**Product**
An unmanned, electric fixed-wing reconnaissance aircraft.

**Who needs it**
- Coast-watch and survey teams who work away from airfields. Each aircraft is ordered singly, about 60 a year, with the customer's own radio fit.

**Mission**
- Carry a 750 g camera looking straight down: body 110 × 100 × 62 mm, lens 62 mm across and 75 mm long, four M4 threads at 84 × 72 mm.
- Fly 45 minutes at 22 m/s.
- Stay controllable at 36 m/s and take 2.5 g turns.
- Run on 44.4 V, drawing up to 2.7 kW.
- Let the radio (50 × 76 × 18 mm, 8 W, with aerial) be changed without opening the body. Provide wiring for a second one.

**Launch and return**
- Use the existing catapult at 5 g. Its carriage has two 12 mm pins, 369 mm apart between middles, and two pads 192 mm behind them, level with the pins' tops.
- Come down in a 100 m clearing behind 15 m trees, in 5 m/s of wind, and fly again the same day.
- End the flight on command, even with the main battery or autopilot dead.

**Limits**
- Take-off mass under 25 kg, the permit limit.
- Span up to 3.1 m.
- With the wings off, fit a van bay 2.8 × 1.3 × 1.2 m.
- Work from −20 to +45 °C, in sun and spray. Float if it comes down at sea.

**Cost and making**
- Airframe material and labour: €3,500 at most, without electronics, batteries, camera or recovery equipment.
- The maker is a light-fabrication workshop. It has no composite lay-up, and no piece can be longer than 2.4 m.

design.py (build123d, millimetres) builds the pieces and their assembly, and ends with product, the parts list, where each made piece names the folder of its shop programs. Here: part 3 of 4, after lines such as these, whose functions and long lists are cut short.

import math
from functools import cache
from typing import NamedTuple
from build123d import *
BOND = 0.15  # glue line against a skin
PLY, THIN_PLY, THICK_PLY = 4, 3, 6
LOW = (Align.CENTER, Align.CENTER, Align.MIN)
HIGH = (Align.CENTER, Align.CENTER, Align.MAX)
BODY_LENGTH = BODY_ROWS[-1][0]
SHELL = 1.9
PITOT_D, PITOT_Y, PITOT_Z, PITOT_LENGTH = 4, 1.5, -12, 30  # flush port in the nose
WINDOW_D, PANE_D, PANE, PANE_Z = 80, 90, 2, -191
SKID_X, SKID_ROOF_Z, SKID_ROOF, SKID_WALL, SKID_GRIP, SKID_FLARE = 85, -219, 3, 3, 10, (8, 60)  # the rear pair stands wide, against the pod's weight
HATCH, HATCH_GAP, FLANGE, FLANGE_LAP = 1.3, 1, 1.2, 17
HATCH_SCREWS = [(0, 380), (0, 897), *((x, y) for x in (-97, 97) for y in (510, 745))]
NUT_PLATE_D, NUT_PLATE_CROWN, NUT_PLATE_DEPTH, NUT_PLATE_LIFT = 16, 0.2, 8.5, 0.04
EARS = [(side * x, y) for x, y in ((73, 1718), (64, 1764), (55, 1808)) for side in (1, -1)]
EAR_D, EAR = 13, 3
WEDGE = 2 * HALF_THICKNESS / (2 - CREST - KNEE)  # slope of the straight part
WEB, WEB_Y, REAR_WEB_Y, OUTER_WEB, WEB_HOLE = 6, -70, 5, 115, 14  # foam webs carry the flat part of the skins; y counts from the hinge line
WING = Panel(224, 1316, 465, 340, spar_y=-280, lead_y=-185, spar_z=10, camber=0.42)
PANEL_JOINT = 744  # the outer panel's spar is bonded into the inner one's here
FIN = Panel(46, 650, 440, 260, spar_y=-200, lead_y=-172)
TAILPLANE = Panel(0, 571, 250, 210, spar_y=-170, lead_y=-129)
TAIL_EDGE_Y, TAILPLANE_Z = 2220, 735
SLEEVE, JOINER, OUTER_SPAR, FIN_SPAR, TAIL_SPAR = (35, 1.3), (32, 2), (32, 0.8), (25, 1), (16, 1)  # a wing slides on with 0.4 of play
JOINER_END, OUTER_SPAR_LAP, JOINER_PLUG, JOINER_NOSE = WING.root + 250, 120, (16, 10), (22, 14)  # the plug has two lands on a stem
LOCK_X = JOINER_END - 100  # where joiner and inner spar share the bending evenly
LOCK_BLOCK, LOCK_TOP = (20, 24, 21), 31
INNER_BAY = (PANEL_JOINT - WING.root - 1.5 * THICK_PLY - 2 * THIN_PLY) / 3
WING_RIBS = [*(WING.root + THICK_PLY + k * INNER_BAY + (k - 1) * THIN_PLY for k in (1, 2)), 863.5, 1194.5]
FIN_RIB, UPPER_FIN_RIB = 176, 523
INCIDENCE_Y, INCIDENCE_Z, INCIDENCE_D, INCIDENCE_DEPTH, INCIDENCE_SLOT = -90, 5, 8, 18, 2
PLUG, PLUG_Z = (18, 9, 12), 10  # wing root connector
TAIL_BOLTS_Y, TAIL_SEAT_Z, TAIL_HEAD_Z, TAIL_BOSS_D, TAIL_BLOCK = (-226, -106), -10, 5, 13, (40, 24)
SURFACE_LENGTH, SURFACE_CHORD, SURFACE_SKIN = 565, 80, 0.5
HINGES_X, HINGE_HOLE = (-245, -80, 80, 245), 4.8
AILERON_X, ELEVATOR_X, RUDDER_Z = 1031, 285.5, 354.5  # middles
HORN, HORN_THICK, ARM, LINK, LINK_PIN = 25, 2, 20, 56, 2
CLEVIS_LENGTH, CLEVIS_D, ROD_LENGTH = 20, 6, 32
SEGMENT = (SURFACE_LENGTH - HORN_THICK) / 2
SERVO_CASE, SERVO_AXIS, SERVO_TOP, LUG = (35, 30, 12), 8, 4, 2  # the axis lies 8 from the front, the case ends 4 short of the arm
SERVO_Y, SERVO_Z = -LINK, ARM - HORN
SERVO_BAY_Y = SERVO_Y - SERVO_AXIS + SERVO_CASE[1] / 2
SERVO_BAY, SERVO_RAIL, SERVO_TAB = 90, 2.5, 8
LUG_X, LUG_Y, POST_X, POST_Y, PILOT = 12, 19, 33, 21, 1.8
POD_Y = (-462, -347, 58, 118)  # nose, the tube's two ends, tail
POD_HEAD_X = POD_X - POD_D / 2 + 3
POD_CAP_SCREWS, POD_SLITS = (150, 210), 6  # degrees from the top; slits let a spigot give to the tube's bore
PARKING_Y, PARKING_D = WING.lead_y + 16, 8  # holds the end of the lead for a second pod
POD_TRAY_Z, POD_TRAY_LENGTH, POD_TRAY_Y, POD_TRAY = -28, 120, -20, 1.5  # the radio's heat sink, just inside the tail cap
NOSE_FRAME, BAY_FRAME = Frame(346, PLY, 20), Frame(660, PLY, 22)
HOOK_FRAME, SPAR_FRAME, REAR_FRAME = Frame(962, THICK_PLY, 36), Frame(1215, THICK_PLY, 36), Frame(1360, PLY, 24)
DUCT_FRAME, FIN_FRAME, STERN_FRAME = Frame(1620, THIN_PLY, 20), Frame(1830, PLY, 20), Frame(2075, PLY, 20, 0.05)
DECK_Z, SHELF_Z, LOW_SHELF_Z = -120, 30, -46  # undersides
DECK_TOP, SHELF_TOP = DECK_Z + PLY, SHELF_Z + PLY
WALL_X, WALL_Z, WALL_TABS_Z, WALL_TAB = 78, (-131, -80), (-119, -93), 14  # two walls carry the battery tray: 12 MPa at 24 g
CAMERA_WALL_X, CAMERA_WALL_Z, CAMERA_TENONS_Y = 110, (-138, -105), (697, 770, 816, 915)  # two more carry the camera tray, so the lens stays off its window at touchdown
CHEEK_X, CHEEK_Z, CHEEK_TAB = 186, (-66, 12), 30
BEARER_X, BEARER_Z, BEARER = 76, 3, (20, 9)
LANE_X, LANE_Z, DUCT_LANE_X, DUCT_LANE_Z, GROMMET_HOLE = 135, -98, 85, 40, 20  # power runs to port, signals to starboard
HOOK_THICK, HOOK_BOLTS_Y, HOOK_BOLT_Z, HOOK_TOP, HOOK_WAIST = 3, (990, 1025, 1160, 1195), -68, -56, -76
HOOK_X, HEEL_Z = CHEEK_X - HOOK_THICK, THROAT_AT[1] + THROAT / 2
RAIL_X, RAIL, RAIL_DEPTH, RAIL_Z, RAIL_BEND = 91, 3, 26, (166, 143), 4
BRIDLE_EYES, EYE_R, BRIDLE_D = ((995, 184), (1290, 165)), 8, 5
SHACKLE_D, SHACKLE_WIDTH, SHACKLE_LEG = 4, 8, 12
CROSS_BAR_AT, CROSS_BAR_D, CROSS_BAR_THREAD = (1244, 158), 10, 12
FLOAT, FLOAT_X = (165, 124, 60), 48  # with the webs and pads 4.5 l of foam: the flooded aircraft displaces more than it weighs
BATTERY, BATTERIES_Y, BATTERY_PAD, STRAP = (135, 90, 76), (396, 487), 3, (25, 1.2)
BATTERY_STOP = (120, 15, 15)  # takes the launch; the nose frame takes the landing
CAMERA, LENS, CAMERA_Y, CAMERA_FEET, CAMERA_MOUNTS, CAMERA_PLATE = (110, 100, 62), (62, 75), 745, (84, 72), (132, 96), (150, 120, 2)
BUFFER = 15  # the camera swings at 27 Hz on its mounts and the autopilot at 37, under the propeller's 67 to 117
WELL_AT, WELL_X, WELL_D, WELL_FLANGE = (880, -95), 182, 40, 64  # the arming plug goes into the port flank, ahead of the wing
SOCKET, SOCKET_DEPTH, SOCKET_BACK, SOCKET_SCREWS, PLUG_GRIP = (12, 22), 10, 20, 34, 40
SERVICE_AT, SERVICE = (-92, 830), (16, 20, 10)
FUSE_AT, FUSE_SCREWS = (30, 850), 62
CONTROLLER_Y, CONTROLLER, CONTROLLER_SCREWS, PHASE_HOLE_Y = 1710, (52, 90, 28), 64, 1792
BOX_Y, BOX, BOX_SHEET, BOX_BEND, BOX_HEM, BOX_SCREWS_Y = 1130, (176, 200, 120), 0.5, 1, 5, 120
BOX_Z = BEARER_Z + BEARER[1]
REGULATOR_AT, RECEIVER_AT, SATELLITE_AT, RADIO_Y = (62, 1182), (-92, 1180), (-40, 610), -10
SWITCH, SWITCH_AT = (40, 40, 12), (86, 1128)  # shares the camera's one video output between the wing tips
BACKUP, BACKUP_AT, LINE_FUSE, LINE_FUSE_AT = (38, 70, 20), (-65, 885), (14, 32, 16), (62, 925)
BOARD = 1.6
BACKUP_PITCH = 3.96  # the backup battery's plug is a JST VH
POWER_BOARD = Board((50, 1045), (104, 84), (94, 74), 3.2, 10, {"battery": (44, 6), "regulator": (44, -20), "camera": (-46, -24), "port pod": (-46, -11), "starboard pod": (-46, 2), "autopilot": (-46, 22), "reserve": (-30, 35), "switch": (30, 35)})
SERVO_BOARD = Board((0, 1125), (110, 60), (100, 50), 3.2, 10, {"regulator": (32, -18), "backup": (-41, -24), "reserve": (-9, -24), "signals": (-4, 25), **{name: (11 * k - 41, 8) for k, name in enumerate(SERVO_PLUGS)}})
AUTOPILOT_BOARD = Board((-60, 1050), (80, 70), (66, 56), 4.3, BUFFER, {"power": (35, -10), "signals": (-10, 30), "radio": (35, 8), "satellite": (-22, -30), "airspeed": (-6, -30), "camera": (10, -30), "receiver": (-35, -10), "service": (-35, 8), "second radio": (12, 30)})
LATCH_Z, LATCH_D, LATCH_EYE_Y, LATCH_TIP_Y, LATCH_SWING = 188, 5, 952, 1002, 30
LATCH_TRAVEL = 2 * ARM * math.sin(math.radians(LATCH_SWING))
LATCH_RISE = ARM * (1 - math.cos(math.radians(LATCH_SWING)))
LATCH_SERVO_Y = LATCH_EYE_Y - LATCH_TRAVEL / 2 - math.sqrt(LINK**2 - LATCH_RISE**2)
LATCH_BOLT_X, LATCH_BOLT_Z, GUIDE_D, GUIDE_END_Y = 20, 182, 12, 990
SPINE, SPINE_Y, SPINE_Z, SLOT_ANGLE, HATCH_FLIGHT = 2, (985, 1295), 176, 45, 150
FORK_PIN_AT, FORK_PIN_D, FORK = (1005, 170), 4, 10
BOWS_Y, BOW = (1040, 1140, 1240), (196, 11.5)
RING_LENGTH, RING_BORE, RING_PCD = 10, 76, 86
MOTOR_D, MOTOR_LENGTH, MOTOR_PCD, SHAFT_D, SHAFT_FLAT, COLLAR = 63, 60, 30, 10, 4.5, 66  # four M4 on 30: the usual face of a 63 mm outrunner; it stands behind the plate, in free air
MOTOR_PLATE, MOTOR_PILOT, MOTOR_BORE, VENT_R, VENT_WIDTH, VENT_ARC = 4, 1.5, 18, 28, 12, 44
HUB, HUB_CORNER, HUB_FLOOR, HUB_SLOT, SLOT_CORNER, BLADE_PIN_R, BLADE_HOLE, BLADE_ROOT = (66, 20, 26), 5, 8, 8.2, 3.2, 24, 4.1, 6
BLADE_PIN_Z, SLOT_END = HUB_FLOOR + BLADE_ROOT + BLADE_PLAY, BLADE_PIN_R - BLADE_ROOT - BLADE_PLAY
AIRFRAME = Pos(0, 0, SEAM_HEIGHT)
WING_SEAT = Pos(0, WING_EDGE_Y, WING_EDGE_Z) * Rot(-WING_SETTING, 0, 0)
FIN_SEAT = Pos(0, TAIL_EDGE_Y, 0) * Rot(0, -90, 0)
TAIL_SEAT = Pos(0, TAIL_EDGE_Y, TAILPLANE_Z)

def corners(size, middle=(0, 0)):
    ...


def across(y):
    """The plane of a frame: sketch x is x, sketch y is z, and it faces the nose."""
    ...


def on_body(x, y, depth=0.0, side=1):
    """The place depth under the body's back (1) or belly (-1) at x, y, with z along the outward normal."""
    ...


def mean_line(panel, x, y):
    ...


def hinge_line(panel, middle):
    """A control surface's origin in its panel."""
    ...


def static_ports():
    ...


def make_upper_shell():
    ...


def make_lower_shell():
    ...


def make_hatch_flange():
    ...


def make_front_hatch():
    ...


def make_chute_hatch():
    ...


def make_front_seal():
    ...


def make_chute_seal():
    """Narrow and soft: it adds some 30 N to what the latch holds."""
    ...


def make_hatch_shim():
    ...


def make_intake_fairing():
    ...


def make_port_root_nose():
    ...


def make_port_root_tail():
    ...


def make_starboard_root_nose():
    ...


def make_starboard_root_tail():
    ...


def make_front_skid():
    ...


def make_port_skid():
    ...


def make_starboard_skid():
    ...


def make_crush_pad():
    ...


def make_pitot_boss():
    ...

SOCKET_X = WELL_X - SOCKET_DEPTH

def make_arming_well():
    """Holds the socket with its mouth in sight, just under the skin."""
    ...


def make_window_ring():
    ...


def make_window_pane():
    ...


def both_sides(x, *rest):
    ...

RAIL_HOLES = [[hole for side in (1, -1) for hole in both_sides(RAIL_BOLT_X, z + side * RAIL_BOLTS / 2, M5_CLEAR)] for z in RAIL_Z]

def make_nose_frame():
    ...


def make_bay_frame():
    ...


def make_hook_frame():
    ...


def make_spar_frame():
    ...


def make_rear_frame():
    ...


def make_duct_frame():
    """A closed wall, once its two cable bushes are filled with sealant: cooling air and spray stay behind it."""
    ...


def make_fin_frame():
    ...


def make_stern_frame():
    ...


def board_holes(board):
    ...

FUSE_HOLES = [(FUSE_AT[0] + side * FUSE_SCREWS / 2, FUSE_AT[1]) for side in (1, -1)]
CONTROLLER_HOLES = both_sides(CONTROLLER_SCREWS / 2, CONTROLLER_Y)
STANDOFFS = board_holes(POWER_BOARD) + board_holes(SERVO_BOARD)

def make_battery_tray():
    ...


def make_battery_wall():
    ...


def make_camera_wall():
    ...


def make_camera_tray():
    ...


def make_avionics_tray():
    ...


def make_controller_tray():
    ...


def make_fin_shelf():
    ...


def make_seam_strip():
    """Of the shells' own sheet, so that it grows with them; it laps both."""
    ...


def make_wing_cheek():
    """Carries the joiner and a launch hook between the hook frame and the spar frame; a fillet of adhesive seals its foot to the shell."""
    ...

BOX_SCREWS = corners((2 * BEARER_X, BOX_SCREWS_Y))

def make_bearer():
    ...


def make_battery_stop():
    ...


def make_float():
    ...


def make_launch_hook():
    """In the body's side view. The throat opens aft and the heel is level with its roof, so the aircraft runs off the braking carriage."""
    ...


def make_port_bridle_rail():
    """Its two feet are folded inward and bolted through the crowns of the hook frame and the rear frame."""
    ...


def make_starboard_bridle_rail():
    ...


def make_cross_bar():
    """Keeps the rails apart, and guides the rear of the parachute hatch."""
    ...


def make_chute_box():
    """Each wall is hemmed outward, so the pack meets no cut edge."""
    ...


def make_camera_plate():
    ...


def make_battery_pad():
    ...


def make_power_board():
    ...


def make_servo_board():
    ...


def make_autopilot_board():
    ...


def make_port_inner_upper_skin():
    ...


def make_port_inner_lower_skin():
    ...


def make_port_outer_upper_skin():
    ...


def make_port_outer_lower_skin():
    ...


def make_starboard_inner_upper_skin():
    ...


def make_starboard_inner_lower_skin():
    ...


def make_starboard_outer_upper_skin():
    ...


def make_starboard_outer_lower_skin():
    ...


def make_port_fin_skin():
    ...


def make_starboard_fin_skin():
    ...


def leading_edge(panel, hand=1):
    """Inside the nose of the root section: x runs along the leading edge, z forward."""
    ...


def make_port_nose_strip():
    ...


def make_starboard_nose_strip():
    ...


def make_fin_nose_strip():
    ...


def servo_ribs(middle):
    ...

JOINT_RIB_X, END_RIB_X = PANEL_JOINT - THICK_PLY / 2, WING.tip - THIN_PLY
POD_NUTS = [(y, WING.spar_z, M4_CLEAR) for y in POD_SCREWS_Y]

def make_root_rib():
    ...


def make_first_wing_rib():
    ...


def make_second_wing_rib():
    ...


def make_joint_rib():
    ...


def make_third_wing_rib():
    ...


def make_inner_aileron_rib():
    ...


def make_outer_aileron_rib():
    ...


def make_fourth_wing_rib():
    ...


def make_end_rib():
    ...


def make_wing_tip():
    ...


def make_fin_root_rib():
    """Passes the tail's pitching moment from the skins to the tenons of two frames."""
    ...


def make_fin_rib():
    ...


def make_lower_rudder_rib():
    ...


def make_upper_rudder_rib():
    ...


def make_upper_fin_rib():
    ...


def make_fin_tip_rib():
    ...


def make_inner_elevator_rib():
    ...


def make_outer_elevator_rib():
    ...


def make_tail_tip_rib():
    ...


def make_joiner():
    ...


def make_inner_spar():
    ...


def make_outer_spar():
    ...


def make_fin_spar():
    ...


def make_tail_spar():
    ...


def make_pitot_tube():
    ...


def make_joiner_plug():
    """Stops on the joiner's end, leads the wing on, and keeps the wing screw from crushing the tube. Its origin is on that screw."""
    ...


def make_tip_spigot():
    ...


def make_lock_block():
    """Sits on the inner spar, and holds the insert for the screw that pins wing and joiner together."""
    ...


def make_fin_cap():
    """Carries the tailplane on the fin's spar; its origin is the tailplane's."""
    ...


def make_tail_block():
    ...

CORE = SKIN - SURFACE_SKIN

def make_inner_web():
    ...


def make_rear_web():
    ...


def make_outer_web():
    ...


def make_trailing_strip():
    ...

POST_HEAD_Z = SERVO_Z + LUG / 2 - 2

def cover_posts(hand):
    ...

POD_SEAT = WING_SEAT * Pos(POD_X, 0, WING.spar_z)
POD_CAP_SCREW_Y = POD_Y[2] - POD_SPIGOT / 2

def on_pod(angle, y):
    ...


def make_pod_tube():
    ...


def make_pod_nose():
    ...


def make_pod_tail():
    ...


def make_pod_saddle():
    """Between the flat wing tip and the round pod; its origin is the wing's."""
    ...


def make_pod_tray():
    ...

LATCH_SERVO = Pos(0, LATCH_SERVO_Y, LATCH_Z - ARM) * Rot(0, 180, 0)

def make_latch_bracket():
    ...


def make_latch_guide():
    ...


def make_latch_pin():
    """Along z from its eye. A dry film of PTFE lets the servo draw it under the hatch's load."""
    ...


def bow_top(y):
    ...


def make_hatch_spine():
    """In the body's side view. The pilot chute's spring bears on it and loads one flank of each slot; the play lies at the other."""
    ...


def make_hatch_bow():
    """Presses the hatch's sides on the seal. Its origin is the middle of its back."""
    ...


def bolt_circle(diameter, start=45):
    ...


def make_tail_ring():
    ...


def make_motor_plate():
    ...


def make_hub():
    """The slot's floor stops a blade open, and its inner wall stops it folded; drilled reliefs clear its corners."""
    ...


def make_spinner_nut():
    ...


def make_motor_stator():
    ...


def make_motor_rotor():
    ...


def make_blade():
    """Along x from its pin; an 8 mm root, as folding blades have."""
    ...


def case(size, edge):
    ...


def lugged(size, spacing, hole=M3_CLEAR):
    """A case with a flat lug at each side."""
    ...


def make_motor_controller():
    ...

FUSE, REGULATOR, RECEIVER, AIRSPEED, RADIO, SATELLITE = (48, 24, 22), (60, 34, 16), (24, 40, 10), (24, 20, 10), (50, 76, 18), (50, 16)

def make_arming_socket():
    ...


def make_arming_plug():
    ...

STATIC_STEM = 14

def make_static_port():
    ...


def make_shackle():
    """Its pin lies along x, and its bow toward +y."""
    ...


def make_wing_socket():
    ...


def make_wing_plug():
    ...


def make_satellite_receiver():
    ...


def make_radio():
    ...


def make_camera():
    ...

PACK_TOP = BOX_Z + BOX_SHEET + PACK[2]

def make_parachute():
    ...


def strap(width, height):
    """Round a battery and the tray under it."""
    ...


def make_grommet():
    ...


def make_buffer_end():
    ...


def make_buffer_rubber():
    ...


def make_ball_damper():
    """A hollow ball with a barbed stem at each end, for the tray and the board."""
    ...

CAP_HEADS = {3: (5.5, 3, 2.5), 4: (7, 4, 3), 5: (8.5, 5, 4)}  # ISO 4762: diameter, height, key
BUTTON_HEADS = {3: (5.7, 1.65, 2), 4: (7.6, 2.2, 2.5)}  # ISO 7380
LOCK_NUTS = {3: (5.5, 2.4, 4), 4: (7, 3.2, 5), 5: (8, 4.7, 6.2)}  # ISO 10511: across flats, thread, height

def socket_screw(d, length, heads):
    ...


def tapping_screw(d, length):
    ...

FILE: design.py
def hexagon(d, across_flats, thread, height=0):
    with BuildPart() as nut:
        with BuildSketch():
            RegularPolygon(across_flats / 2, 6, major_radius=False)
        extrude(amount=thread)
        if height:
            Cylinder(0.47 * across_flats, height, align=LOW)
        Hole(d / 2)
    return nut.part


def bush(bore, diameter, length, align=LOW):
    with BuildPart() as ring:
        Cylinder(diameter / 2, length, align=align)
        Hole(bore / 2)
    return ring.part


def dowel(d, length, align=LOW):
    with BuildPart() as pin:
        Cylinder(d / 2, length, align=align)
        chamfer(pin.edges().filter_by(GeomType.CIRCLE), 0.1 * d)
    return pin.part


def make_nut_plate():
    with BuildPart() as nut:
        Cone(NUT_PLATE_D / 2, 3.2, NUT_PLATE_CROWN, align=HIGH)  # crowned, to lie in the curve of the skin
        with Locations((0, 0, -NUT_PLATE_CROWN)):
            Cylinder(NUT_PLATE_D / 2, 0.8, align=HIGH)
        Cylinder(3.2, NUT_PLATE_DEPTH + 2, align=HIGH)
        Hole(2, NUT_PLATE_DEPTH + 1)
    return nut.part


HEXAGON_STANDOFF_M = 3  # thread, major diameter
HEXAGON_STANDOFF_L = 10  # length
HEXAGON_STANDOFF_AF = 5.5  # width across flats
HEXAGON_STANDOFF_DEPTH = 5.0  # thread depth from each end; half of L where it runs right through

def make_hexagon_standoff_standoff():
    up = (Align.CENTER, Align.CENTER, Align.MIN)
    with BuildPart() as standoff:
        Cylinder(0.59 * HEXAGON_STANDOFF_AF, HEXAGON_STANDOFF_L, align=up)
        chamfer(standoff.edges().filter_by(GeomType.CIRCLE), 0.08 * HEXAGON_STANDOFF_AF)  # turned ends, which cut the hexagon's corners
        with BuildSketch():
            RegularPolygon(HEXAGON_STANDOFF_AF / 2, 6, major_radius=False, rotation=30)
        extrude(amount=HEXAGON_STANDOFF_L, mode=Mode.INTERSECT)
        with Locations((0, 0, 0), (0, 0, HEXAGON_STANDOFF_L - HEXAGON_STANDOFF_DEPTH)):
            Cylinder(HEXAGON_STANDOFF_M / 2, HEXAGON_STANDOFF_DEPTH, align=up, mode=Mode.SUBTRACT)  # threads, at their major diameter
    return standoff.part


# ---- Where the copies stand. Port comes before starboard; a fastener's z points back to where it comes from.

HANDS = (1, -1)
WING_AT, FIN_AT, TAIL_AT, POD_AT = (AIRFRAME * seat for seat in (WING_SEAT, FIN_SEAT, TAIL_SEAT, POD_SEAT))
OVER, AFT, ABOUT = Rot(180, 0, 0), Rot(-90, 0, 0), Rot(0, 0, 180)
WASHERS = {3: (3.2, 7, 0.5), 4: (4.3, 9, 0.8), 5: (5.3, 15, 1.2)}  # ISO 7089; M5 is the large ISO 7093, for plywood


def at(x, y, z):
    return AIRFRAME * Pos(x, y, z)


def facing_nose(y, x=0, z=0):
    return AIRFRAME * across(y).location * Pos(x, z)


def facing_tail(y, x, z):
    return at(x, y, z) * AFT


def rib_at(seat, x, hand=1, thick=THIN_PLY):
    return seat * Plane.YZ.offset(x if hand > 0 else -x - thick).location


def outboard(seat, hand, x, y, z):
    return seat * Pos(hand * x, y, z) * Rot(0, hand * 90, 0) * Rot(0, 0, 90)


def spar_at(hand, x):
    return WING_AT * Pos(hand * x, WING.spar_y, WING.spar_z) * Rot(0, 0, 90 - 90 * hand)


def on_washers(places, d):
    return [place * Pos(0, 0, WASHERS[d][2]) for place in places]


def on_deck(places, rise=0):
    return [at(x, y, DECK_TOP + rise) for x, y in places]


def under_deck(places):
    return [at(x, y, DECK_Z) * OVER for x, y in places]


def bays(ribs):
    """The middles between thin ribs."""
    return [(one + other + THIN_PLY) / 2 for one, other in zip(ribs, ribs[1:])]


SURFACES = {  # name: hinge line, the side that the servo's case points away from, range
    "port aileron": (WING_AT * hinge_line(WING, AILERON_X), 1, 22.5),
    "starboard aileron": (WING_AT * hinge_line(WING, -AILERON_X), -1, 22.5),
    "port elevator": (TAIL_AT * hinge_line(TAILPLANE, ELEVATOR_X), 1, 25),
    "starboard elevator": (TAIL_AT * hinge_line(TAILPLANE, -ELEVATOR_X), -1, 25),
    "rudder": (FIN_AT * hinge_line(FIN, RUDDER_Z), 1, 25),
}
HINGE_LINES = [line for line, _, _ in SURFACES.values()]
PIN_HINGES = [line * Pos(x, 0) for line in HINGE_LINES for x in HINGES_X]
CORES = [line * Pos(hand * (SEGMENT + HORN_THICK) / 2, 0) for line in HINGE_LINES for hand in HANDS]
CORE_SKINS = [core * Rot(0, roll, 0) * Pos(0, SURFACE_CHORD, CORE) * Rot(-math.degrees(math.atan(WEDGE)), 0, 0) for core in CORES for roll in (0, 180)]
SERVOS = [*((line * Pos(0, SERVO_Y, SERVO_Z), hand) for line, hand, _ in SURFACES.values()), (AIRFRAME * LATCH_SERVO, 1)]
SERVO_CASES = [seat * Rot(0, 90 - 90 * hand, 0) for seat, hand in SERVOS]
SERVO_ARMS = [*(seat * Rot(0, 0, 90 - 90 * hand) for seat, hand in SERVOS[:-1]), SERVOS[-1][0] * Rot(LATCH_SWING, 0, 0)]
LUG_SCREWS = [seat * Pos(-hand * LUG_X, SERVO_BAY_Y - SERVO_Y + y, -LUG / 2) * OVER for seat, hand in SERVOS for y in (LUG_Y, -LUG_Y)]
COVER_SCREWS = [line * Pos(x, y, POST_HEAD_Z) * OVER for line, hand, _ in SURFACES.values() for x, y in cover_posts(hand)]
LATCH_ROD = at(0, LATCH_SERVO_Y + LATCH_TRAVEL / 2, LATCH_Z - LATCH_RISE) * Rot(math.degrees(math.asin(LATCH_RISE / LINK)), 0, 0) * Rot(0, 180, 0)
PUSHRODS = [*(line * Pos(0, SERVO_Y, -HORN) for line in HINGE_LINES), LATCH_ROD]
CLEVISES = [rod * end for rod in PUSHRODS for end in (Pos(0, 0), Pos(0, LINK) * ABOUT)]
CLEVIS_NUTS = [clevis * Pos(0, CLEVIS_LENGTH) * AFT for clevis in CLEVISES]
CLEVIS_PINS = [clevis * Rot(0, 90, 0) * Pos(0, 0, -CLEVIS_D / 2) for clevis in CLEVISES]

ROOT_PLUGS = [outboard(WING_AT, hand, WING.root, WING.lead_y, PLUG_Z) for hand in HANDS]
INCIDENCE_PINS = [outboard(WING_AT, hand, WING.root - INCIDENCE_DEPTH, INCIDENCE_Y, INCIDENCE_Z) for hand in HANDS]
WING_LOCKS = [spar_at(hand, LOCK_X) for hand in HANDS]
WING_SCREWS = [lock * Pos(0, 0, -SLEEVE[0] / 2) * OVER for lock in WING_LOCKS]
TIP_NUTS = [outboard(WING_AT, hand, END_RIB_X, y, z) for hand in HANDS for y, z, _ in POD_NUTS]
POD_SCREWS = [outboard(WING_AT, 1, POD_HEAD_X, y, z) for y, z, _ in POD_NUTS]
CAP_SCREWS = [POD_AT * on_pod(angle, POD_CAP_SCREW_Y) for angle in POD_CAP_SCREWS]
RADIO_AT = POD_AT * Pos(0, RADIO_Y, POD_TRAY_Z + POD_TRAY)
INNER_BAYS = [WING.root + THICK_PLY + INNER_BAY / 2 + k * (INNER_BAY + THIN_PLY) for k in range(3)]
OUTER_BAYS = bays((JOINT_RIB_X + THICK_PLY - THIN_PLY, WING_RIBS[2], servo_ribs(AILERON_X)[0])) + bays((servo_ribs(AILERON_X)[1], WING_RIBS[3], END_RIB_X))
INNER_WEBS = [WING_AT * hinge_line(WING, hand * x) for hand in HANDS for x in INNER_BAYS]
OUTER_WEBS = [*(WING_AT * hinge_line(WING, hand * x) for hand in HANDS for x in OUTER_BAYS), *(FIN_AT * hinge_line(FIN, x) for x in bays((FIN.root, FIN_RIB, servo_ribs(RUDDER_Z)[0])))]

GROMMETED = [BAY_FRAME, HOOK_FRAME, SPAR_FRAME, REAR_FRAME, DUCT_FRAME]
GROMMETS = [facing_nose(station.back, x, z) for station in GROMMETED for x, z in (both_sides(DUCT_LANE_X, DUCT_LANE_Z) if station is DUCT_FRAME else both_sides(LANE_X, LANE_Z))]
BUFFER_HOLES = corners(CAMERA_MOUNTS, (0, CAMERA_Y))
CAMERA_Z = DECK_TOP + BUFFER + CAMERA_PLATE[2]
BUFFER_NUTS = on_deck(BUFFER_HOLES, BUFFER + CAMERA_PLATE[2])
UNIT_SCREWS = on_deck(FUSE_HOLES, 2)
SOCKET_AT = AIRFRAME * Plane((SOCKET_X, *WELL_AT), x_dir=(0, 1, 0), z_dir=(-1, 0, 0)).location
STATIC_PORTS = [AIRFRAME * place for place in static_ports()]
LATCH_BOLTS = [facing_nose(HOOK_FRAME.y - 3, x, z) for x, z in both_sides(LATCH_BOLT_X, LATCH_BOLT_Z)]
M3_SEATS = [*(screw * Pos(0, 0, -2 - PLY) * OVER for screw in UNIT_SCREWS), *(bolt * Pos(0, 0, -6 - THICK_PLY) * OVER for bolt in LATCH_BOLTS)]
M4_SEATS = under_deck(BUFFER_HOLES)
HOOK_SEATS = [outboard(AIRFRAME, hand, CHEEK_X + THICK_PLY, y, HOOK_BOLT_Z) for hand in HANDS for y in HOOK_BOLTS_Y]
HOOK_NUTS = [seat * Pos(0, 0, -THICK_PLY - HOOK_THICK) * OVER for seat in HOOK_SEATS]
RAIL_SEATS = [*(facing_nose(HOOK_FRAME.y, x, z) for x, z, _ in RAIL_HOLES[0]), *(facing_tail(REAR_FRAME.back, x, z) for x, z, _ in RAIL_HOLES[1])]
RAIL_HEADS = [seat * Pos(0, 0, -RAIL - (HOOK_FRAME, REAR_FRAME)[k // 4].thick) * OVER for k, seat in enumerate(RAIL_SEATS)]
BAR_SCREWS = [outboard(AIRFRAME, hand, RAIL_X + RAIL, *CROSS_BAR_AT) for hand in HANDS]
SHACKLES = [at(hand * (RAIL_X + RAIL / 2), *eye) * Rot(turn, 0, 0) * Rot(0, 90 + 90 * hand, 0) for hand in HANDS for eye, turn in zip(BRIDLE_EYES, (0, 180))]
SHACKLE_PINS = [shackle * Rot(0, 90, 0) * Pos(0, 0, SHACKLE_WIDTH / 2 + SHACKLE_D) for shackle in SHACKLES]
BOX_NUTS = [at(x, BOX_Y + y, BEARER_Z) for x, y in BOX_SCREWS]
CONTROLLER_NUTS = [at(x, y, SHELF_Z) for x, y in CONTROLLER_HOLES]
FLOATS = [at(hand * FLOAT_X, NOSE_FRAME.y - FLOAT[0] / 2, 0) * Rot(0, 90, 0) * Rot(0, 0, 90) * Pos(0, 0, -FLOAT[2] / 2) for hand in HANDS]
NUT_PLATES = [*(AIRFRAME * on_body(x, y, SHELL + BOND + FLANGE + NUT_PLATE_LIFT) for x, y in HATCH_SCREWS), *(AIRFRAME * on_body(x, y, SHELL + NUT_PLATE_LIFT) for x, y in EARS)]
LID_SCREWS = [AIRFRAME * on_body(x, y) for x, y in HATCH_SCREWS]
SHIMS = [AIRFRAME * on_body(x, y, SHELL + BOND - 0.08) for x, y in HATCH_SCREWS]
EAR_SCREWS = [AIRFRAME * on_body(x, y, 0) * Pos(0, 0, EAR) for x, y in EARS]

STERN = facing_tail(BODY_LENGTH, 0, 0)
MOTOR_FACE = STERN * Pos(0, 0, MOTOR_PLATE)
MOTOR_SCREWS = [*(STERN * Pos(x, y, -MOTOR_PILOT) * OVER for x, y in bolt_circle(MOTOR_PCD)), *(MOTOR_FACE * Pos(x, y) for x, y in bolt_circle(RING_PCD))]
ROTOR = MOTOR_FACE * Rot(0, 0, 90)
HUB_AT = ROTOR * Pos(0, 0, COLLAR)
BLADES = [HUB_AT * Rot(0, 0, turn) * Pos(BLADE_PIN_R, 0, BLADE_PIN_Z) for turn in (0, 180)]
BLADE_SCREWS = [blade * Pos(0, HUB[1] / 2) * AFT for blade in BLADES]
BLADE_NUTS = [screw * Pos(0, 0, -HUB[1]) * OVER for screw in BLADE_SCREWS]
SET_SCREW = HUB_AT * Pos(0, SHAFT_FLAT + 5, BLADE_PIN_Z) * AFT


# ---- Words for the product


def point(place, x=0, y=0, z=0):
    return [round(value, 3) for value in (place * Pos(x, y, z)).position]


def way(place, x=0, y=0, z=1):
    return [round(value, 6) for value in (place * Pos(x, y, z)).position - place.position]


def named(name, *numbers):
    return [f"{name}-{number}" for number in numbers]


def share(name, each, k):
    """The copies that belong to the k-th of several like assemblies."""
    return named(name, *range(each * (k - 1) + 1, each * k + 1))


def put(direction, *copies, travel=60):
    return {"put": list(copies), "from": list(direction), "travel": travel}


def put_each(name, places, *numbers, z=1):
    return [put(way(places[number - 1], z=z), f"{name}-{number}") for number in numbers]


def built_aside(name, direction, *steps, travel=60):
    return [{"group": name, "steps": list(steps)}, put(direction, "@" + name, travel=travel)]


def joined(how, one, *others):
    return [[one, other, how] for other in others]


def made(material, finish, *names):
    return {name: {"folder": name.lower().replace(" ", "_").replace("-", "_"), "material": material, "finish": finish} for name in names}


def bought(name, finish, material, grams, **more):
    return {"bought": name, "finish": finish, "material": material, "grams": grams, **more}


def thread(male, d, start, stop, x=0, y=0):
    return {"male": male, "d": d, "pitch": {3: 0.5, 4: 0.7, 5: 0.8, 6: 1, 8: 1.25}[d], "from": [x, y, start], "to": [x, y, stop]}


UP, DOWN, FROM_NOSE, FROM_TAIL, FROM_PORT, FROM_STARBOARD = (0, 0, 1), (0, 0, -1), (0, -1, 0), (0, 1, 0), (1, 0, 0), (-1, 0, 0)


def nutted(d, seats, *numbers):
    return [step for number in numbers for name in (f"Washer M{d}", f"Nut M{d}") for step in put_each(name, seats, number)]


def servo_steps(k):
    return [put(way(SERVOS[k - 1][0], z=-1), f"Servo case-{k}", f"Servo output-{k}"), put(way(LUG_SCREWS[2 * k - 1]), *share("Servo screw", 2, k))]


def pushrod_steps(k, path=None):
    ends = (2 * k - 1, 2 * k)
    rod = [put(UP, f"Pushrod-{k}"), *put_each("Clevis nut", CLEVIS_NUTS, *ends, z=-1), *put_each("Clevis", CLEVIS_NUTS, *ends, z=-1)]
    group, step = built_aside(f"pushrod {k}", way(PUSHRODS[k - 1], z=-1), *rod)
    return [group, {"put": step["put"], "path": path} if path else step, *put_each("Clevis pin", CLEVIS_PINS, *ends)]


def surface_steps(k, cover):
    """Hangs the k-th control surface on its closed panel and links it to its servo."""
    line, skins = HINGE_LINES[k - 1], share("Surface skin", 4, k)
    aft, below = way(line, 0, 1, 0), way(line, z=-1)
    surface = [put(UP, f"Nose spar-{k}"), put(aft, f"Horn-{k}"), put(aft, *share("Surface core", 2, k)), put(way(line), *skins[::2]), put(below, *skins[1::2])]
    hinges = [put(aft, fork, tongue) for fork, tongue in zip(share("Hinge fork", 4, k), share("Hinge tongue", 4, k))]
    return [*hinges, *built_aside(f"surface {k}", aft, *surface), put(below, cover), put(below, *share("Cover screw", 2, k)), *pushrod_steps(k)]


def surface_joins(k, ribs, skins):
    cores, sheets = share("Surface core", 2, k), share("Surface skin", 4, k)
    return [
        *joined("glue", f"Nose spar-{k}", f"Horn-{k}", *cores, *sheets, *share("Hinge tongue", 4, k)),
        *joined("glue", cores[0], f"Horn-{k}", *sheets[:2]),
        *joined("glue", cores[1], f"Horn-{k}", *sheets[2:]),
        *joined("glue", f"Hinge spar-{k}", *ribs, *skins, *share("Hinge fork", 4, k)),
        *joined("glue", f"Servo frame-{k}", *ribs),
    ]


SIDES = {1: "Port", 2: "Starboard"}
INNER_RIBS = ["Joint rib", "Second wing rib", "First wing rib", "Root rib"]
OUTER_RIBS = ["Third wing rib", "Inner aileron rib", "Outer aileron rib", "Fourth wing rib", "End rib"]
FIN_RIBS = ["Fin root rib-1", "Fin rib-1", "Lower rudder rib-1", "Upper rudder rib-1", "Upper fin rib-1", "Fin tip rib-1"]
FIN_SKINS, TAIL_SKINS = ["Port fin skin-1", "Starboard fin skin-1"], ["Upper tail skin-1", "Lower tail skin-1"]
TAIL_RIBS = ["Inner elevator rib", "Outer elevator rib", "Tail tip rib"]


def wing_skins(k, *which):
    return [f"{SIDES[k]} {name} skin-1" for name in which]


def inner_webs(k):
    return [*share("Inner web", 3, k), *share("Rear web", 3, k), f"Trailing strip-{k}"]


def wing_steps(k):
    out, inward = (HANDS[k - 1], 0, 0), (-HANDS[k - 1], 0, 0)
    outer = ["Outer spar", *OUTER_RIBS[:2], "Servo frame", *OUTER_RIBS[2:4], "Tip spigot", "End rib", "Wing tip"]
    return built_aside(
        f"{SIDES[k].lower()} wing", out,
        put(UP, f"Inner spar-{k}"),
        *(put(inward, f"{name}-{k}") for name in [*INNER_RIBS, "Wing plug"]),
        *(put(out, f"{name}-{k}") for name in outer),
        put(inward, *share("Nut plate", 2, 6 + k)),
        *(put(way(WING_AT), f"{name}-{k}") for name in ("Lock block", "Lock insert")),
        put(way(WING_AT, 0, 1, 0), f"Hinge spar-{k}"),
        *servo_steps(k),
        put(way(WING_AT, 0, -1, 0), f"{SIDES[k]} nose strip-1"),
        *(put(way(WING_AT, z=-1), name) for name in wing_skins(k, "inner lower", "outer lower")),  # the lower skins lie in their forming tools, which set the twist
        put(way(WING_AT), *inner_webs(k), *share("Outer web", 4, k)),
        *(put(way(WING_AT), name) for name in wing_skins(k, "inner upper", "outer upper")),
        *surface_steps(k, f"{SIDES[k]} aileron cover-1"),
    )


def wing_joins(k):
    inner, outer = ([f"{name}-{k}" for name in ribs] for ribs in (INNER_RIBS, OUTER_RIBS))
    return [
        *joined("glue", f"Inner spar-{k}", f"Outer spar-{k}", f"Lock block-{k}", f"Root rib-{k}"),
        *joined("press", f"Lock block-{k}", f"Lock insert-{k}"),
        *joined("glue", f"{SIDES[k]} nose strip-1", *inner[:-1], *outer[:-1]),
        *(join for name in wing_skins(k, "inner lower", "inner upper") for join in joined("glue", name, *inner, *inner_webs(k), f"{SIDES[k]} nose strip-1")),
        *(join for name in wing_skins(k, "outer lower", "outer upper") for join in joined("glue", name, inner[0], *outer, *share("Outer web", 4, k), f"{SIDES[k]} nose strip-1")),
        *joined("glue", f"End rib-{k}", f"Wing tip-{k}", f"Tip spigot-{k}", *share("Nut plate", 2, 6 + k)),
        *joined("glue", f"Root rib-{k}", f"Wing plug-{k}"),
        *joined("glue", f"{SIDES[k]} root tail-1", "Lower shell-1", "Joiner-1", f"{SIDES[k]} root nose-1", f"Incidence pin-{k}", f"Wing socket-{k}"),
        *joined("glue", f"{SIDES[k]} root nose-1", "Lower shell-1"),
        *surface_joins(k, outer[1:3], wing_skins(k, "outer lower", "outer upper")),
    ]


def buffer_steps(*numbers):
    return [*(put(UP, f"Buffer foot-{k}", f"Buffer rubber-{k}", f"Buffer head-{k}") for k in numbers), *nutted(4, M4_SEATS, *numbers)]


def lead(d, colour, *points):
    """A cable through points of the airframe; it leaves each toward the next."""
    points = [Vector(*place) for place in points]
    legs = [(end - start).normalized() * (end - start).length ** -1 for start, end in zip(points, points[1:])]
    ways = [(before + after).normalized() for before, after in zip([legs[0], *legs], [*legs, legs[-1]])]
    return {"d": d, "finish": colour + " rubber", "through": [["airframe", [round(v, 2) for v in place], [round(v, 3) for v in to]] for place, to in zip(points, ways)]}


def cores(d, colours, *points):
    """Leads that run side by side."""
    shifts = [0.72 * d * (k - (len(colours) - 1) / 2) for k in range(len(colours))]
    return [lead(d, colour, *([value + shift for value in place] for place in points)) for colour, shift in zip(colours, shifts)]


def inside(*points):
    return [point(AIRFRAME, *place) for place in points]


def through_frames(hand, dx, dz, *stations, step=12):
    """Through the grommets on one side: aft, or forward if the step is negative."""
    lanes = [(DUCT_LANE_X, DUCT_LANE_Z) if station is DUCT_FRAME else (LANE_X, LANE_Z) for station in stations]
    return inside(*((hand * x + dx, station.y + station.thick / 2 + dy, z + dz) for station, (x, z) in zip(stations, lanes) for dy in (-step, step)))


def from_top(x, y, z, rise=14):
    return inside((x, y, z), (x, y, z + rise))


def from_board(board, socket, dx=0, dy=0):
    x, y = (middle + offset for middle, offset in zip(board.at, board.sockets[socket]))
    return from_top(x + dx, y + dy, DECK_TOP + board.lift + BOARD, 18)


def from_switch(dx, dy):
    return from_top(SWITCH_AT[0] + dx, SWITCH_AT[1] + dy, DECK_TOP + SWITCH[2])


def from_battery(y):
    return inside((BATTERY[0] / 2, y, -55), (BATTERY[0] / 2 + 8, y, -55))


def hop(start, end, rise=14):
    """An arch between two ends that point up."""
    middle = [(a + b) / 2 for a, b in zip(start[-1], end[-1])]
    return [*start, [*middle[:2], max(start[-1][2], end[-1][2]) + rise], *end[::-1]]


def through_ribs(seat, panel, hand, stations, dy=0, dz=0):
    return [point(seat, hand * (x + dx), panel.lead_y + dy, mean_line(panel, x + THIN_PLY, panel.lead_y)[1] + dz) for x in stations for dx in (-8, 14)]


def to_servo(k):
    seat, hand = SERVOS[k - 1]
    return [point(seat, -hand * x, SERVO_BAY_Y - SERVO_Y, 0) for x in (SERVO_BAY / 2 + 14, SERVO_TOP + SERVO_CASE[0])]


def through_web(k):
    return [point(OUTER_WEBS[k - 1], 0, WEB_Y + y) for y in (-10, 10)]


def from_socket(dy, dz):
    return [point(SOCKET_AT, dy, -dz, SOCKET_BACK + out) for out in (0, 14)]


def past_well(dx, dz, *stations):
    """From the bay frame aft on the port side, under the arming socket."""
    return [*through_frames(1, dx, dz, BAY_FRAME), *inside((LANE_X + dx, WELL_AT[0], -126 + dz)), *through_frames(1, dx, dz, *stations)]


def to_root_socket(hand, dy):
    return [*inside((hand * (88 + dy), 1204, -48 + dy), (hand * (100 + dy), 1232, -48 + dy)), *(point(WING_AT, hand * x, WING.lead_y + dy, PLUG_Z) for x in (165, WING.root - PLUG[2]))]


def from_root_plug(hand, dy, dz=0):
    return [point(WING_AT, hand * (WING.root + x), WING.lead_y + dy, PLUG_Z + dz) for x in (PLUG[2], 30)]


def to_fin(socket, dx, dz, across_fin, along_fin):
    """From the servo board down the starboard side and up into the fin."""
    y = TAIL_EDGE_Y + FIN.lead_y + along_fin
    return [
        *from_board(SERVO_BOARD, socket), *inside((-75, 1172 + dx, -66 + dz), (-122 + dx, 1176, -84 + dz)), *through_frames(-1, dx, dz, SPAR_FRAME, REAR_FRAME, DUCT_FRAME),
        *inside((-60 + dx, 1760, 6 + dz), (-42 + dx, 1832, -4 + dz), (-28 + dx, 2010, -14 + dz), (across_fin - 6, y - 4, -4), (across_fin, y, SHELF_Z - 8), (across_fin, y, FIN.root - 6), (across_fin, y, FIN.root + 14)),
    ]


def to_elevator(k, hand):
    stations = [FIN_RIB, *servo_ribs(RUDDER_Z), UPPER_FIN_RIB, FIN.tip - THIN_PLY]
    into_block = [point(TAIL_AT, hand * x, TAILPLANE.lead_y + y, z) for x, y, z in ((2, -6, -30), (2, 0, -13), (12, -3, -1), (30, -3, 0))]
    return [*to_fin(f"{SIDES[k].lower()} elevator", 3 * hand, -3, 2 * hand, 1.5), *through_ribs(FIN_AT, FIN, 1, stations, 1.5, -2 * hand), *into_block, *to_servo(k + 2)]


def bridle(k):
    """From the k-th shackle's bow, under the hatch, to the top of the pack."""
    hand, end = HANDS[k // 2], (-1, 1)[k % 2]
    return [point(SHACKLES[k], 0, SHACKLE_LEG + (SHACKLE_WIDTH + SHACKLE_D) / 2 + y) for y in (SHACKLE_D / 2, 10)] + inside(*((hand * x, BOX_Y + end * y, PACK_TOP + z) for x, y, z in ((70, 106, 10), (58, 80, 9), (56, 66, 0))))


def static_hose(k):
    x = 7 * HANDS[k]
    return [*(point(STATIC_PORTS[k], z=-STATIC_STEM - z) for z in (0, 20)), *inside((x, 166, -16), (x, 230, -10), (x, 316, -5), (x, NOSE_FRAME.y - AIRSPEED[2], -5))]


def backup_lane(dx, pin):
    """Through the hook frame on the port side, to a pin of the servo board."""
    return [*through_frames(1, dx, 5.4, HOOK_FRAME), *inside((124 + dx, 1050, -76), (70, 1098 + dx, -58)), *from_board(SERVO_BOARD, "backup", BACKUP_PITCH * pin)[::-1]]


def to_controller(hand, dy):
    return [(hand * (CONTROLLER[0] / 2 + x), CONTROLLER_Y + dy, SHELF_TOP + 14) for x in (12, 0)]


def phase(k):
    """From the controller down through its tray, past the fin's spar to port, and through the motor plate's lower slot to the stator's back."""
    end = CONTROLLER_Y + CONTROLLER[1] / 2
    return inside(
        (10 * k, end, 46), (10 * k, end + 10, 46), (10 * k, PHASE_HOLE_Y, 28), (10 + 8 * k, FIN_FRAME.y, -4), (30 + 6 * k, 2020, -8), (22 + 6 * k, STERN_FRAME.back, -12),
        (5 * k, 2170, -28), (5 * k, BODY_LENGTH - 16, -30), (5 * k, BODY_LENGTH + MOTOR_PLATE, -30),
    )


SUPPLY, SERVO_LEAD = ("black", "red"), ("brown", "red", "orange")
AFT_FRAMES = GROMMETED[1:]
LEAD_RIBS = sorted([*WING_RIBS, JOINT_RIB_X, *servo_ribs(AILERON_X), END_RIB_X])
INTO_POD = [point(POD_AT, *place) for place in ((-26, WING.lead_y + 8, 6), (-20, RADIO_Y - 100, 22), (-4, RADIO_Y - 26, 20), (0, RADIO_Y, 3), (0, RADIO_Y, POD_TRAY_Z + POD_TRAY + RADIO[2]))]
SPARE_LOOP = [point(WING_AT, -WING.tip - x, WING.lead_y + y, WING.spar_z + z) for x, y, z in ((55, -14, 2), (104, -14, 8), (122, 16, 8), (92, 38, 2), (44, 22, 0), (18, 16, 0), (THICK_PLY, 16, 0))]  # the lead for a second pod


if __name__ == "__main__":
    def each(piece, places):
        return [place * piece for place in places]

    def ribs(piece, seat, x, thick=THIN_PLY):
        return each(piece, [rib_at(seat, x, hand, thick) for hand in HANDS])

    assembly = Compound(children=[
        AIRFRAME * make_lower_shell(),  # Lower shell-1
        AIRFRAME * make_upper_shell(),  # Upper shell-1
        AIRFRAME * make_hatch_flange(),  # Hatch flange-1
        AIRFRAME * make_front_hatch(),  # Front hatch-1
        AIRFRAME * make_chute_hatch(),  # Chute hatch-1
        AIRFRAME * make_front_seal(),  # Front seal-1
        AIRFRAME * make_chute_seal(),  # Chute seal-1
        *each(make_hatch_shim(), SHIMS),  # Hatch shim
        AIRFRAME * make_intake_fairing(),  # Intake fairing-1
        *each(make_nut_plate(), NUT_PLATES + TIP_NUTS + BOX_NUTS + CONTROLLER_NUTS),  # Nut plate
        *each(socket_screw(4, 10, BUTTON_HEADS), LID_SCREWS),  # Hatch screw
        *each(socket_screw(4, 12, BUTTON_HEADS), EAR_SCREWS),  # Fairing screw
        AIRFRAME * make_front_skid(),  # Front skid-1
        AIRFRAME * make_port_skid(),  # Port skid-1
        AIRFRAME * make_starboard_skid(),  # Starboard skid-1
        *each(make_crush_pad(), [Pos(x, y) for x, y in [(0, HOOK_FRAME.middle), *both_sides(SKID_X, SPAR_FRAME.middle)]]),  # Crush pad
        *each(make_static_port(), STATIC_PORTS),  # Static port
        AIRFRAME * make_window_ring(),  # Window ring-1
        at(0, CAMERA_Y, PANE_Z) * make_window_pane(),  # Window pane-1
        AIRFRAME * make_pitot_boss(),  # Pitot boss-1
        at(0, PITOT_Y, PITOT_Z) * Rot(0, 0, 90) * make_pitot_tube(),  # Pitot tube-1
        facing_nose(NOSE_FRAME.back) * make_nose_frame(),  # Nose frame-1
        facing_nose(BAY_FRAME.back) * make_bay_frame(),  # Bay frame-1
        facing_nose(HOOK_FRAME.back) * make_hook_frame(),  # Hook frame-1
        facing_nose(SPAR_FRAME.back) * make_spar_frame(),  # Spar frame-1
        facing_nose(REAR_FRAME.back) * make_rear_frame(),  # Rear frame-1
        facing_nose(DUCT_FRAME.back) * make_duct_frame(),  # Duct frame-1
        facing_nose(FIN_FRAME.back) * make_fin_frame(),  # Fin frame-1
        facing_nose(STERN_FRAME.back) * make_stern_frame(),  # Stern frame-1
        *each(make_grommet(), GROMMETS),  # Grommet
        at(0, NOSE_FRAME.back, DECK_Z) * make_battery_tray(),  # Battery tray-1
        *ribs(make_battery_wall(), AIRFRAME, WALL_X, PLY),  # Battery wall
        at(0, BAY_FRAME.back, DECK_Z) * make_camera_tray(),  # Camera tray-1
        *ribs(make_camera_wall(), AIRFRAME, CAMERA_WALL_X, PLY),  # Camera wall
        at(0, HOOK_FRAME.back, DECK_Z) * make_avionics_tray(),  # Avionics tray-1
        at(0, DUCT_FRAME.back, SHELF_Z) * make_controller_tray(),  # Controller tray-1
        *each(make_fin_shelf(), [at(0, FIN_FRAME.back, z) for z in (SHELF_Z, LOW_SHELF_Z)]),  # Fin shelf
        *each(make_seam_strip(), [AIRFRAME * Rot(0, 90 * hand, 0) for hand in HANDS]),  # Seam strip
        *ribs(make_wing_cheek(), AIRFRAME, CHEEK_X, THICK_PLY),  # Wing cheek
        *each(make_float(), FLOATS),  # Float
        *ribs(make_launch_hook(), AIRFRAME, HOOK_X, HOOK_THICK),  # Launch hook
        *each(socket_screw(5, 20, CAP_HEADS), on_washers(HOOK_SEATS, 5)),  # Hook bolt
        *each(make_battery_pad(), on_deck((0, y) for y in BATTERIES_Y)),  # Battery pad
        *each(case(BATTERY, 6), on_deck([(0, y) for y in BATTERIES_Y], BATTERY_PAD)),  # Battery
        *each(strap(BATTERY[0], BATTERY[2] + BATTERY_PAD), on_deck([(0, y) for y in BATTERIES_Y], -PLY)),  # Battery strap

        at(0, BATTERIES_Y[1] + (BATTERY[1] + BATTERY_STOP[1]) / 2 + 1, DECK_TOP) * make_battery_stop(),  # Battery stop-1
        at(*FUSE_AT, DECK_TOP) * lugged(FUSE, FUSE_SCREWS),  # Fuse-1
        at(*LINE_FUSE_AT, DECK_TOP) * case(LINE_FUSE, 3),  # Line fuse-1
        AIRFRAME * make_arming_well(),  # Arming well-1
        SOCKET_AT * make_arming_socket(),  # Arming socket-1
        *each(tapping_screw(2.9, 9.5), [SOCKET_AT * Pos(x, 0, 2) for x, in both_sides(SOCKET_SCREWS / 2)]),  # Socket screw
        SOCKET_AT * Pos(0, 0, -SOCKET_DEPTH) * make_arming_plug(),  # Arming plug-1
        at(*SERVICE_AT, DECK_TOP) * case(SERVICE, 2),  # Service socket-1
        at(0, CONTROLLER_Y, SHELF_TOP) * make_motor_controller(),  # Motor controller-1
        *each(socket_screw(4, 12, CAP_HEADS), [nut * Pos(0, 0, PLY + 2) for nut in CONTROLLER_NUTS]),  # Controller screw
        *each(socket_screw(3, 12, CAP_HEADS), UNIT_SCREWS),  # Unit screw
        *each(make_buffer_end(), on_deck(BUFFER_HOLES)),  # Buffer foot
        *each(make_buffer_rubber(), on_deck(BUFFER_HOLES)),  # Buffer rubber
        *each(make_buffer_end(), [place * OVER for place in on_deck(BUFFER_HOLES, BUFFER)]),  # Buffer head
        *each(hexagon(4, *LOCK_NUTS[4]), BUFFER_NUTS),  # Buffer nut
        *each(make_ball_damper(), on_deck(board_holes(AUTOPILOT_BOARD))),  # Ball damper
        at(0, CAMERA_Y, DECK_TOP + BUFFER) * make_camera_plate(),  # Camera plate-1
        at(0, CAMERA_Y, CAMERA_Z) * make_camera(),  # Camera-1
        *each(socket_screw(4, 8, BUTTON_HEADS), [place * OVER for place in on_deck(corners(CAMERA_FEET, (0, CAMERA_Y)), BUFFER)]),  # Camera screw
        at(*POWER_BOARD.at, DECK_TOP + POWER_BOARD.lift) * make_power_board(),  # Power board-1
        at(*SERVO_BOARD.at, DECK_TOP + SERVO_BOARD.lift) * make_servo_board(),  # Servo board-1
        at(*AUTOPILOT_BOARD.at, DECK_TOP + AUTOPILOT_BOARD.lift) * make_autopilot_board(),  # Autopilot board-1
        *each(make_hexagon_standoff_standoff(), on_deck(STANDOFFS)),  # Standoff
        *each(socket_screw(3, 8, BUTTON_HEADS), under_deck(STANDOFFS)),  # Standoff screw
        *each(socket_screw(3, 6, BUTTON_HEADS), on_deck(STANDOFFS, POWER_BOARD.lift + BOARD)),  # Board screw
        at(*REGULATOR_AT, DECK_TOP) * case(REGULATOR, 2),  # Servo regulator-1
        at(*BACKUP_AT, DECK_TOP) * case(BACKUP, 4),  # Backup battery-1
        at(*BACKUP_AT, DECK_Z) * strap(BACKUP[0], BACKUP[2]),  # Backup strap-1
        at(*RECEIVER_AT, DECK_TOP) * case(RECEIVER, 2),  # Receiver-1
        at(*SWITCH_AT, DECK_TOP) * case(SWITCH, 2),  # Network switch-1
        at(*SATELLITE_AT, DECK_TOP) * make_satellite_receiver(),  # Satellite receiver-1
        facing_nose(NOSE_FRAME.y) * case(AIRSPEED, 2),  # Airspeed sensor-1
        *each(make_bearer(), [at(hand * BEARER_X, BOX_Y, BEARER_Z + BEARER[1] / 2) for hand in HANDS]),  # Bearer
        at(0, BOX_Y, BOX_Z) * make_chute_box(),  # Chute box-1
        *each(socket_screw(4, 16, BUTTON_HEADS), [at(x, BOX_Y + y, BOX_Z + BOX_SHEET) for x, y in BOX_SCREWS]),  # Box screw
        at(0, BOX_Y, BOX_Z + BOX_SHEET) * make_parachute(),  # Parachute-1
        AIRFRAME * make_latch_bracket(),  # Latch bracket-1
        AIRFRAME * make_latch_guide(),  # Latch guide-1
        *each(socket_screw(3, 20, CAP_HEADS), LATCH_BOLTS),  # Latch bolt
        facing_tail(LATCH_EYE_Y, 0, LATCH_Z) * make_latch_pin(),  # Latch pin-1
        at(-FORK / 2, *FORK_PIN_AT) * Rot(0, 90, 0) * dowel(FORK_PIN_D, FORK),  # Fork pin-1
        rib_at(AIRFRAME, -SPINE / 2) * make_hatch_spine(),  # Hatch spine-1
        *each(make_hatch_bow(), [facing_nose(y + PLY, 0, bow_top(y)) for y in BOWS_Y]),  # Hatch bow
        AIRFRAME * make_port_bridle_rail(),  # Port bridle rail-1
        AIRFRAME * make_starboard_bridle_rail(),  # Starboard bridle rail-1
        *each(socket_screw(5, 20, CAP_HEADS), RAIL_HEADS),  # Rail bolt
        at(0, *CROSS_BAR_AT) * Rot(0, 90, 0) * make_cross_bar(),  # Cross bar-1
        *each(socket_screw(5, 12, CAP_HEADS), BAR_SCREWS),  # Bar screw
        *each(make_shackle(), SHACKLES),  # Shackle
        *each(socket_screw(SHACKLE_D, SHACKLE_WIDTH + 2 * SHACKLE_D, CAP_HEADS), SHACKLE_PINS),  # Shackle pin
        *each(bush(*WASHERS[3]), M3_SEATS),  # Washer M3
        *each(bush(*WASHERS[4]), M4_SEATS),  # Washer M4
        *each(bush(*WASHERS[5]), RAIL_SEATS + HOOK_SEATS),  # Washer M5
        *each(hexagon(3, *LOCK_NUTS[3]), on_washers(M3_SEATS, 3)),  # Nut M3
        *each(hexagon(4, *LOCK_NUTS[4]), on_washers(M4_SEATS, 4) + BLADE_NUTS),  # Nut M4
        *each(hexagon(5, *LOCK_NUTS[5]), on_washers(RAIL_SEATS, 5) + HOOK_NUTS),  # Nut M5
        STERN * make_tail_ring(),  # Tail ring-1
        STERN * make_motor_plate(),  # Motor plate-1
        MOTOR_FACE * make_motor_stator(),  # Motor stator-1
        ROTOR * make_motor_rotor(),  # Motor rotor-1
        *each(socket_screw(4, 12, CAP_HEADS), MOTOR_SCREWS),  # Motor screw
        HUB_AT * make_hub(),  # Hub-1
        SET_SCREW * dowel(4, 5, HIGH),  # Set screw-1
        HUB_AT * Pos(0, 0, HUB[2]) * make_spinner_nut(),  # Spinner nut-1
        *each(make_blade(), BLADES),  # Blade
        *each(socket_screw(4, 30, CAP_HEADS), BLADE_SCREWS),  # Blade screw
        spar_at(1, 0) * make_joiner(),  # Joiner-1
        *each(make_joiner_plug(), WING_LOCKS),  # Joiner plug
        WING_AT * make_port_root_nose(),  # Port root nose-1
        WING_AT * make_port_root_tail(),  # Port root tail-1
        WING_AT * make_starboard_root_nose(),  # Starboard root nose-1
        WING_AT * make_starboard_root_tail(),  # Starboard root tail-1
        *each(dowel(INCIDENCE_D, 40), INCIDENCE_PINS),  # Incidence pin
        *each(make_wing_socket(), ROOT_PLUGS),  # Wing socket
        *each(make_wing_plug(), ROOT_PLUGS),  # Wing plug
        *each(socket_screw(5, 50, CAP_HEADS), WING_SCREWS),  # Wing screw
        *each(make_lock_block(), WING_LOCKS),  # Lock block
        *each(bush(5, 6, 10, HIGH), [lock * Pos(0, 0, LOCK_TOP) for lock in WING_LOCKS]),  # Lock insert
        *each(make_inner_spar(), [spar_at(hand, WING.root) for hand in HANDS]),  # Inner spar
        *each(make_outer_spar(), [spar_at(hand, PANEL_JOINT - OUTER_SPAR_LAP) for hand in HANDS]),  # Outer spar
        *ribs(make_root_rib(), WING_AT, WING.root, THICK_PLY),  # Root rib
        *ribs(make_first_wing_rib(), WING_AT, WING_RIBS[0]),  # First wing rib
        *ribs(make_second_wing_rib(), WING_AT, WING_RIBS[1]),  # Second wing rib
        *ribs(make_joint_rib(), WING_AT, JOINT_RIB_X, THICK_PLY),  # Joint rib
        *ribs(make_third_wing_rib(), WING_AT, WING_RIBS[2]),  # Third wing rib
        *ribs(make_inner_aileron_rib(), WING_AT, servo_ribs(AILERON_X)[0]),  # Inner aileron rib
        *ribs(make_outer_aileron_rib(), WING_AT, servo_ribs(AILERON_X)[1]),  # Outer aileron rib
        *ribs(make_fourth_wing_rib(), WING_AT, WING_RIBS[3]),  # Fourth wing rib
        *ribs(make_end_rib(), WING_AT, END_RIB_X),  # End rib
        *ribs(make_wing_tip(), WING_AT, WING.tip, THICK_PLY),  # Wing tip
        *each(make_tip_spigot(), [outboard(WING_AT, hand, END_RIB_X, WING.spar_y, WING.spar_z) for hand in HANDS]),  # Tip spigot
        WING_AT * leading_edge(WING) * make_port_nose_strip(),  # Port nose strip-1
        WING_AT * leading_edge(WING, -1) * make_starboard_nose_strip(),  # Starboard nose strip-1
        *each(make_inner_web(), INNER_WEBS),  # Inner web
        *each(make_rear_web(), INNER_WEBS),  # Rear web
        *each(make_outer_web(), OUTER_WEBS),  # Outer web
        *each(make_trailing_strip(), [WING_AT * hinge_line(WING, hand * (WING.root + PANEL_JOINT) / 2) for hand in HANDS]),  # Trailing strip
        outboard(WING_AT, -1, WING.tip, PARKING_Y, WING.spar_z) * dowel(PARKING_D, THICK_PLY),  # Parking socket-1
        WING_AT * make_port_inner_upper_skin(),  # Port inner upper skin-1
        WING_AT * make_port_inner_lower_skin(),  # Port inner lower skin-1
        WING_AT * make_port_outer_upper_skin(),  # Port outer upper skin-1
        WING_AT * make_port_outer_lower_skin(),  # Port outer lower skin-1
        WING_AT * make_starboard_inner_upper_skin(),  # Starboard inner upper skin-1
        WING_AT * make_starboard_inner_lower_skin(),  # Starboard inner lower skin-1
        WING_AT * make_starboard_outer_upper_skin(),  # Starboard outer upper skin-1
        WING_AT * make_starboard_outer_lower_skin(),  # Starboard outer lower skin-1
        WING_AT * make_pod_saddle(),  # Pod saddle-1
        POD_AT * make_pod_tube(),  # Pod tube-1
        POD_AT * Pos(0, POD_Y[1]) * ABOUT * make_pod_nose(),  # Pod nose-1
        POD_AT * Pos(0, POD_Y[2]) * make_pod_tail(),  # Pod tail-1
        POD_AT * Pos(0, POD_TRAY_Y, POD_TRAY_Z) * make_pod_tray(),  # Pod tray-1
        RADIO_AT * make_radio(),  # Radio-1
        *each(socket_screw(4, 20, CAP_HEADS), POD_SCREWS),  # Pod screw
        *each(tapping_screw(2.9, 9.5), CAP_SCREWS),  # Pod cap screw
        FIN_AT * Pos(0, FIN.spar_y) * make_fin_spar(),  # Fin spar-1
        rib_at(FIN_AT, FIN.root) * make_fin_root_rib(),  # Fin root rib-1
        rib_at(FIN_AT, FIN_RIB) * make_fin_rib(),  # Fin rib-1
        rib_at(FIN_AT, servo_ribs(RUDDER_Z)[0]) * make_lower_rudder_rib(),  # Lower rudder rib-1
        rib_at(FIN_AT, servo_ribs(RUDDER_Z)[1]) * make_upper_rudder_rib(),  # Upper rudder rib-1
        rib_at(FIN_AT, UPPER_FIN_RIB) * make_upper_fin_rib(),  # Upper fin rib-1
        rib_at(FIN_AT, FIN.tip - THIN_PLY) * make_fin_tip_rib(),  # Fin tip rib-1
        FIN_AT * leading_edge(FIN) * make_fin_nose_strip(),  # Fin nose strip-1
        FIN_AT * make_port_fin_skin(),  # Port fin skin-1
        FIN_AT * make_starboard_fin_skin(),  # Starboard fin skin-1
        TAIL_AT * make_fin_cap(),  # Fin cap-1
        *each(bush(5, 6, 10, HIGH), [TAIL_AT * Pos(0, y, TAIL_SEAT_Z) for y in TAIL_BOLTS_Y]),  # Cap insert
        *each(socket_screw(5, 25, CAP_HEADS), [TAIL_AT * Pos(0, y, TAIL_HEAD_Z) for y in TAIL_BOLTS_Y]),  # Tail bolt
        TAIL_AT * make_tail_block(),  # Tail block-1
        TAIL_AT * Pos(0, TAILPLANE.spar_y) * make_tail_spar(),  # Tail spar-1
        *ribs(make_inner_elevator_rib(), TAIL_AT, servo_ribs(ELEVATOR_X)[0]),  # Inner elevator rib
        *ribs(make_outer_elevator_rib(), TAIL_AT, servo_ribs(ELEVATOR_X)[1]),  # Outer elevator rib
        *ribs(make_tail_tip_rib(), TAIL_AT, TAILPLANE.tip - THIN_PLY),  # Tail tip rib
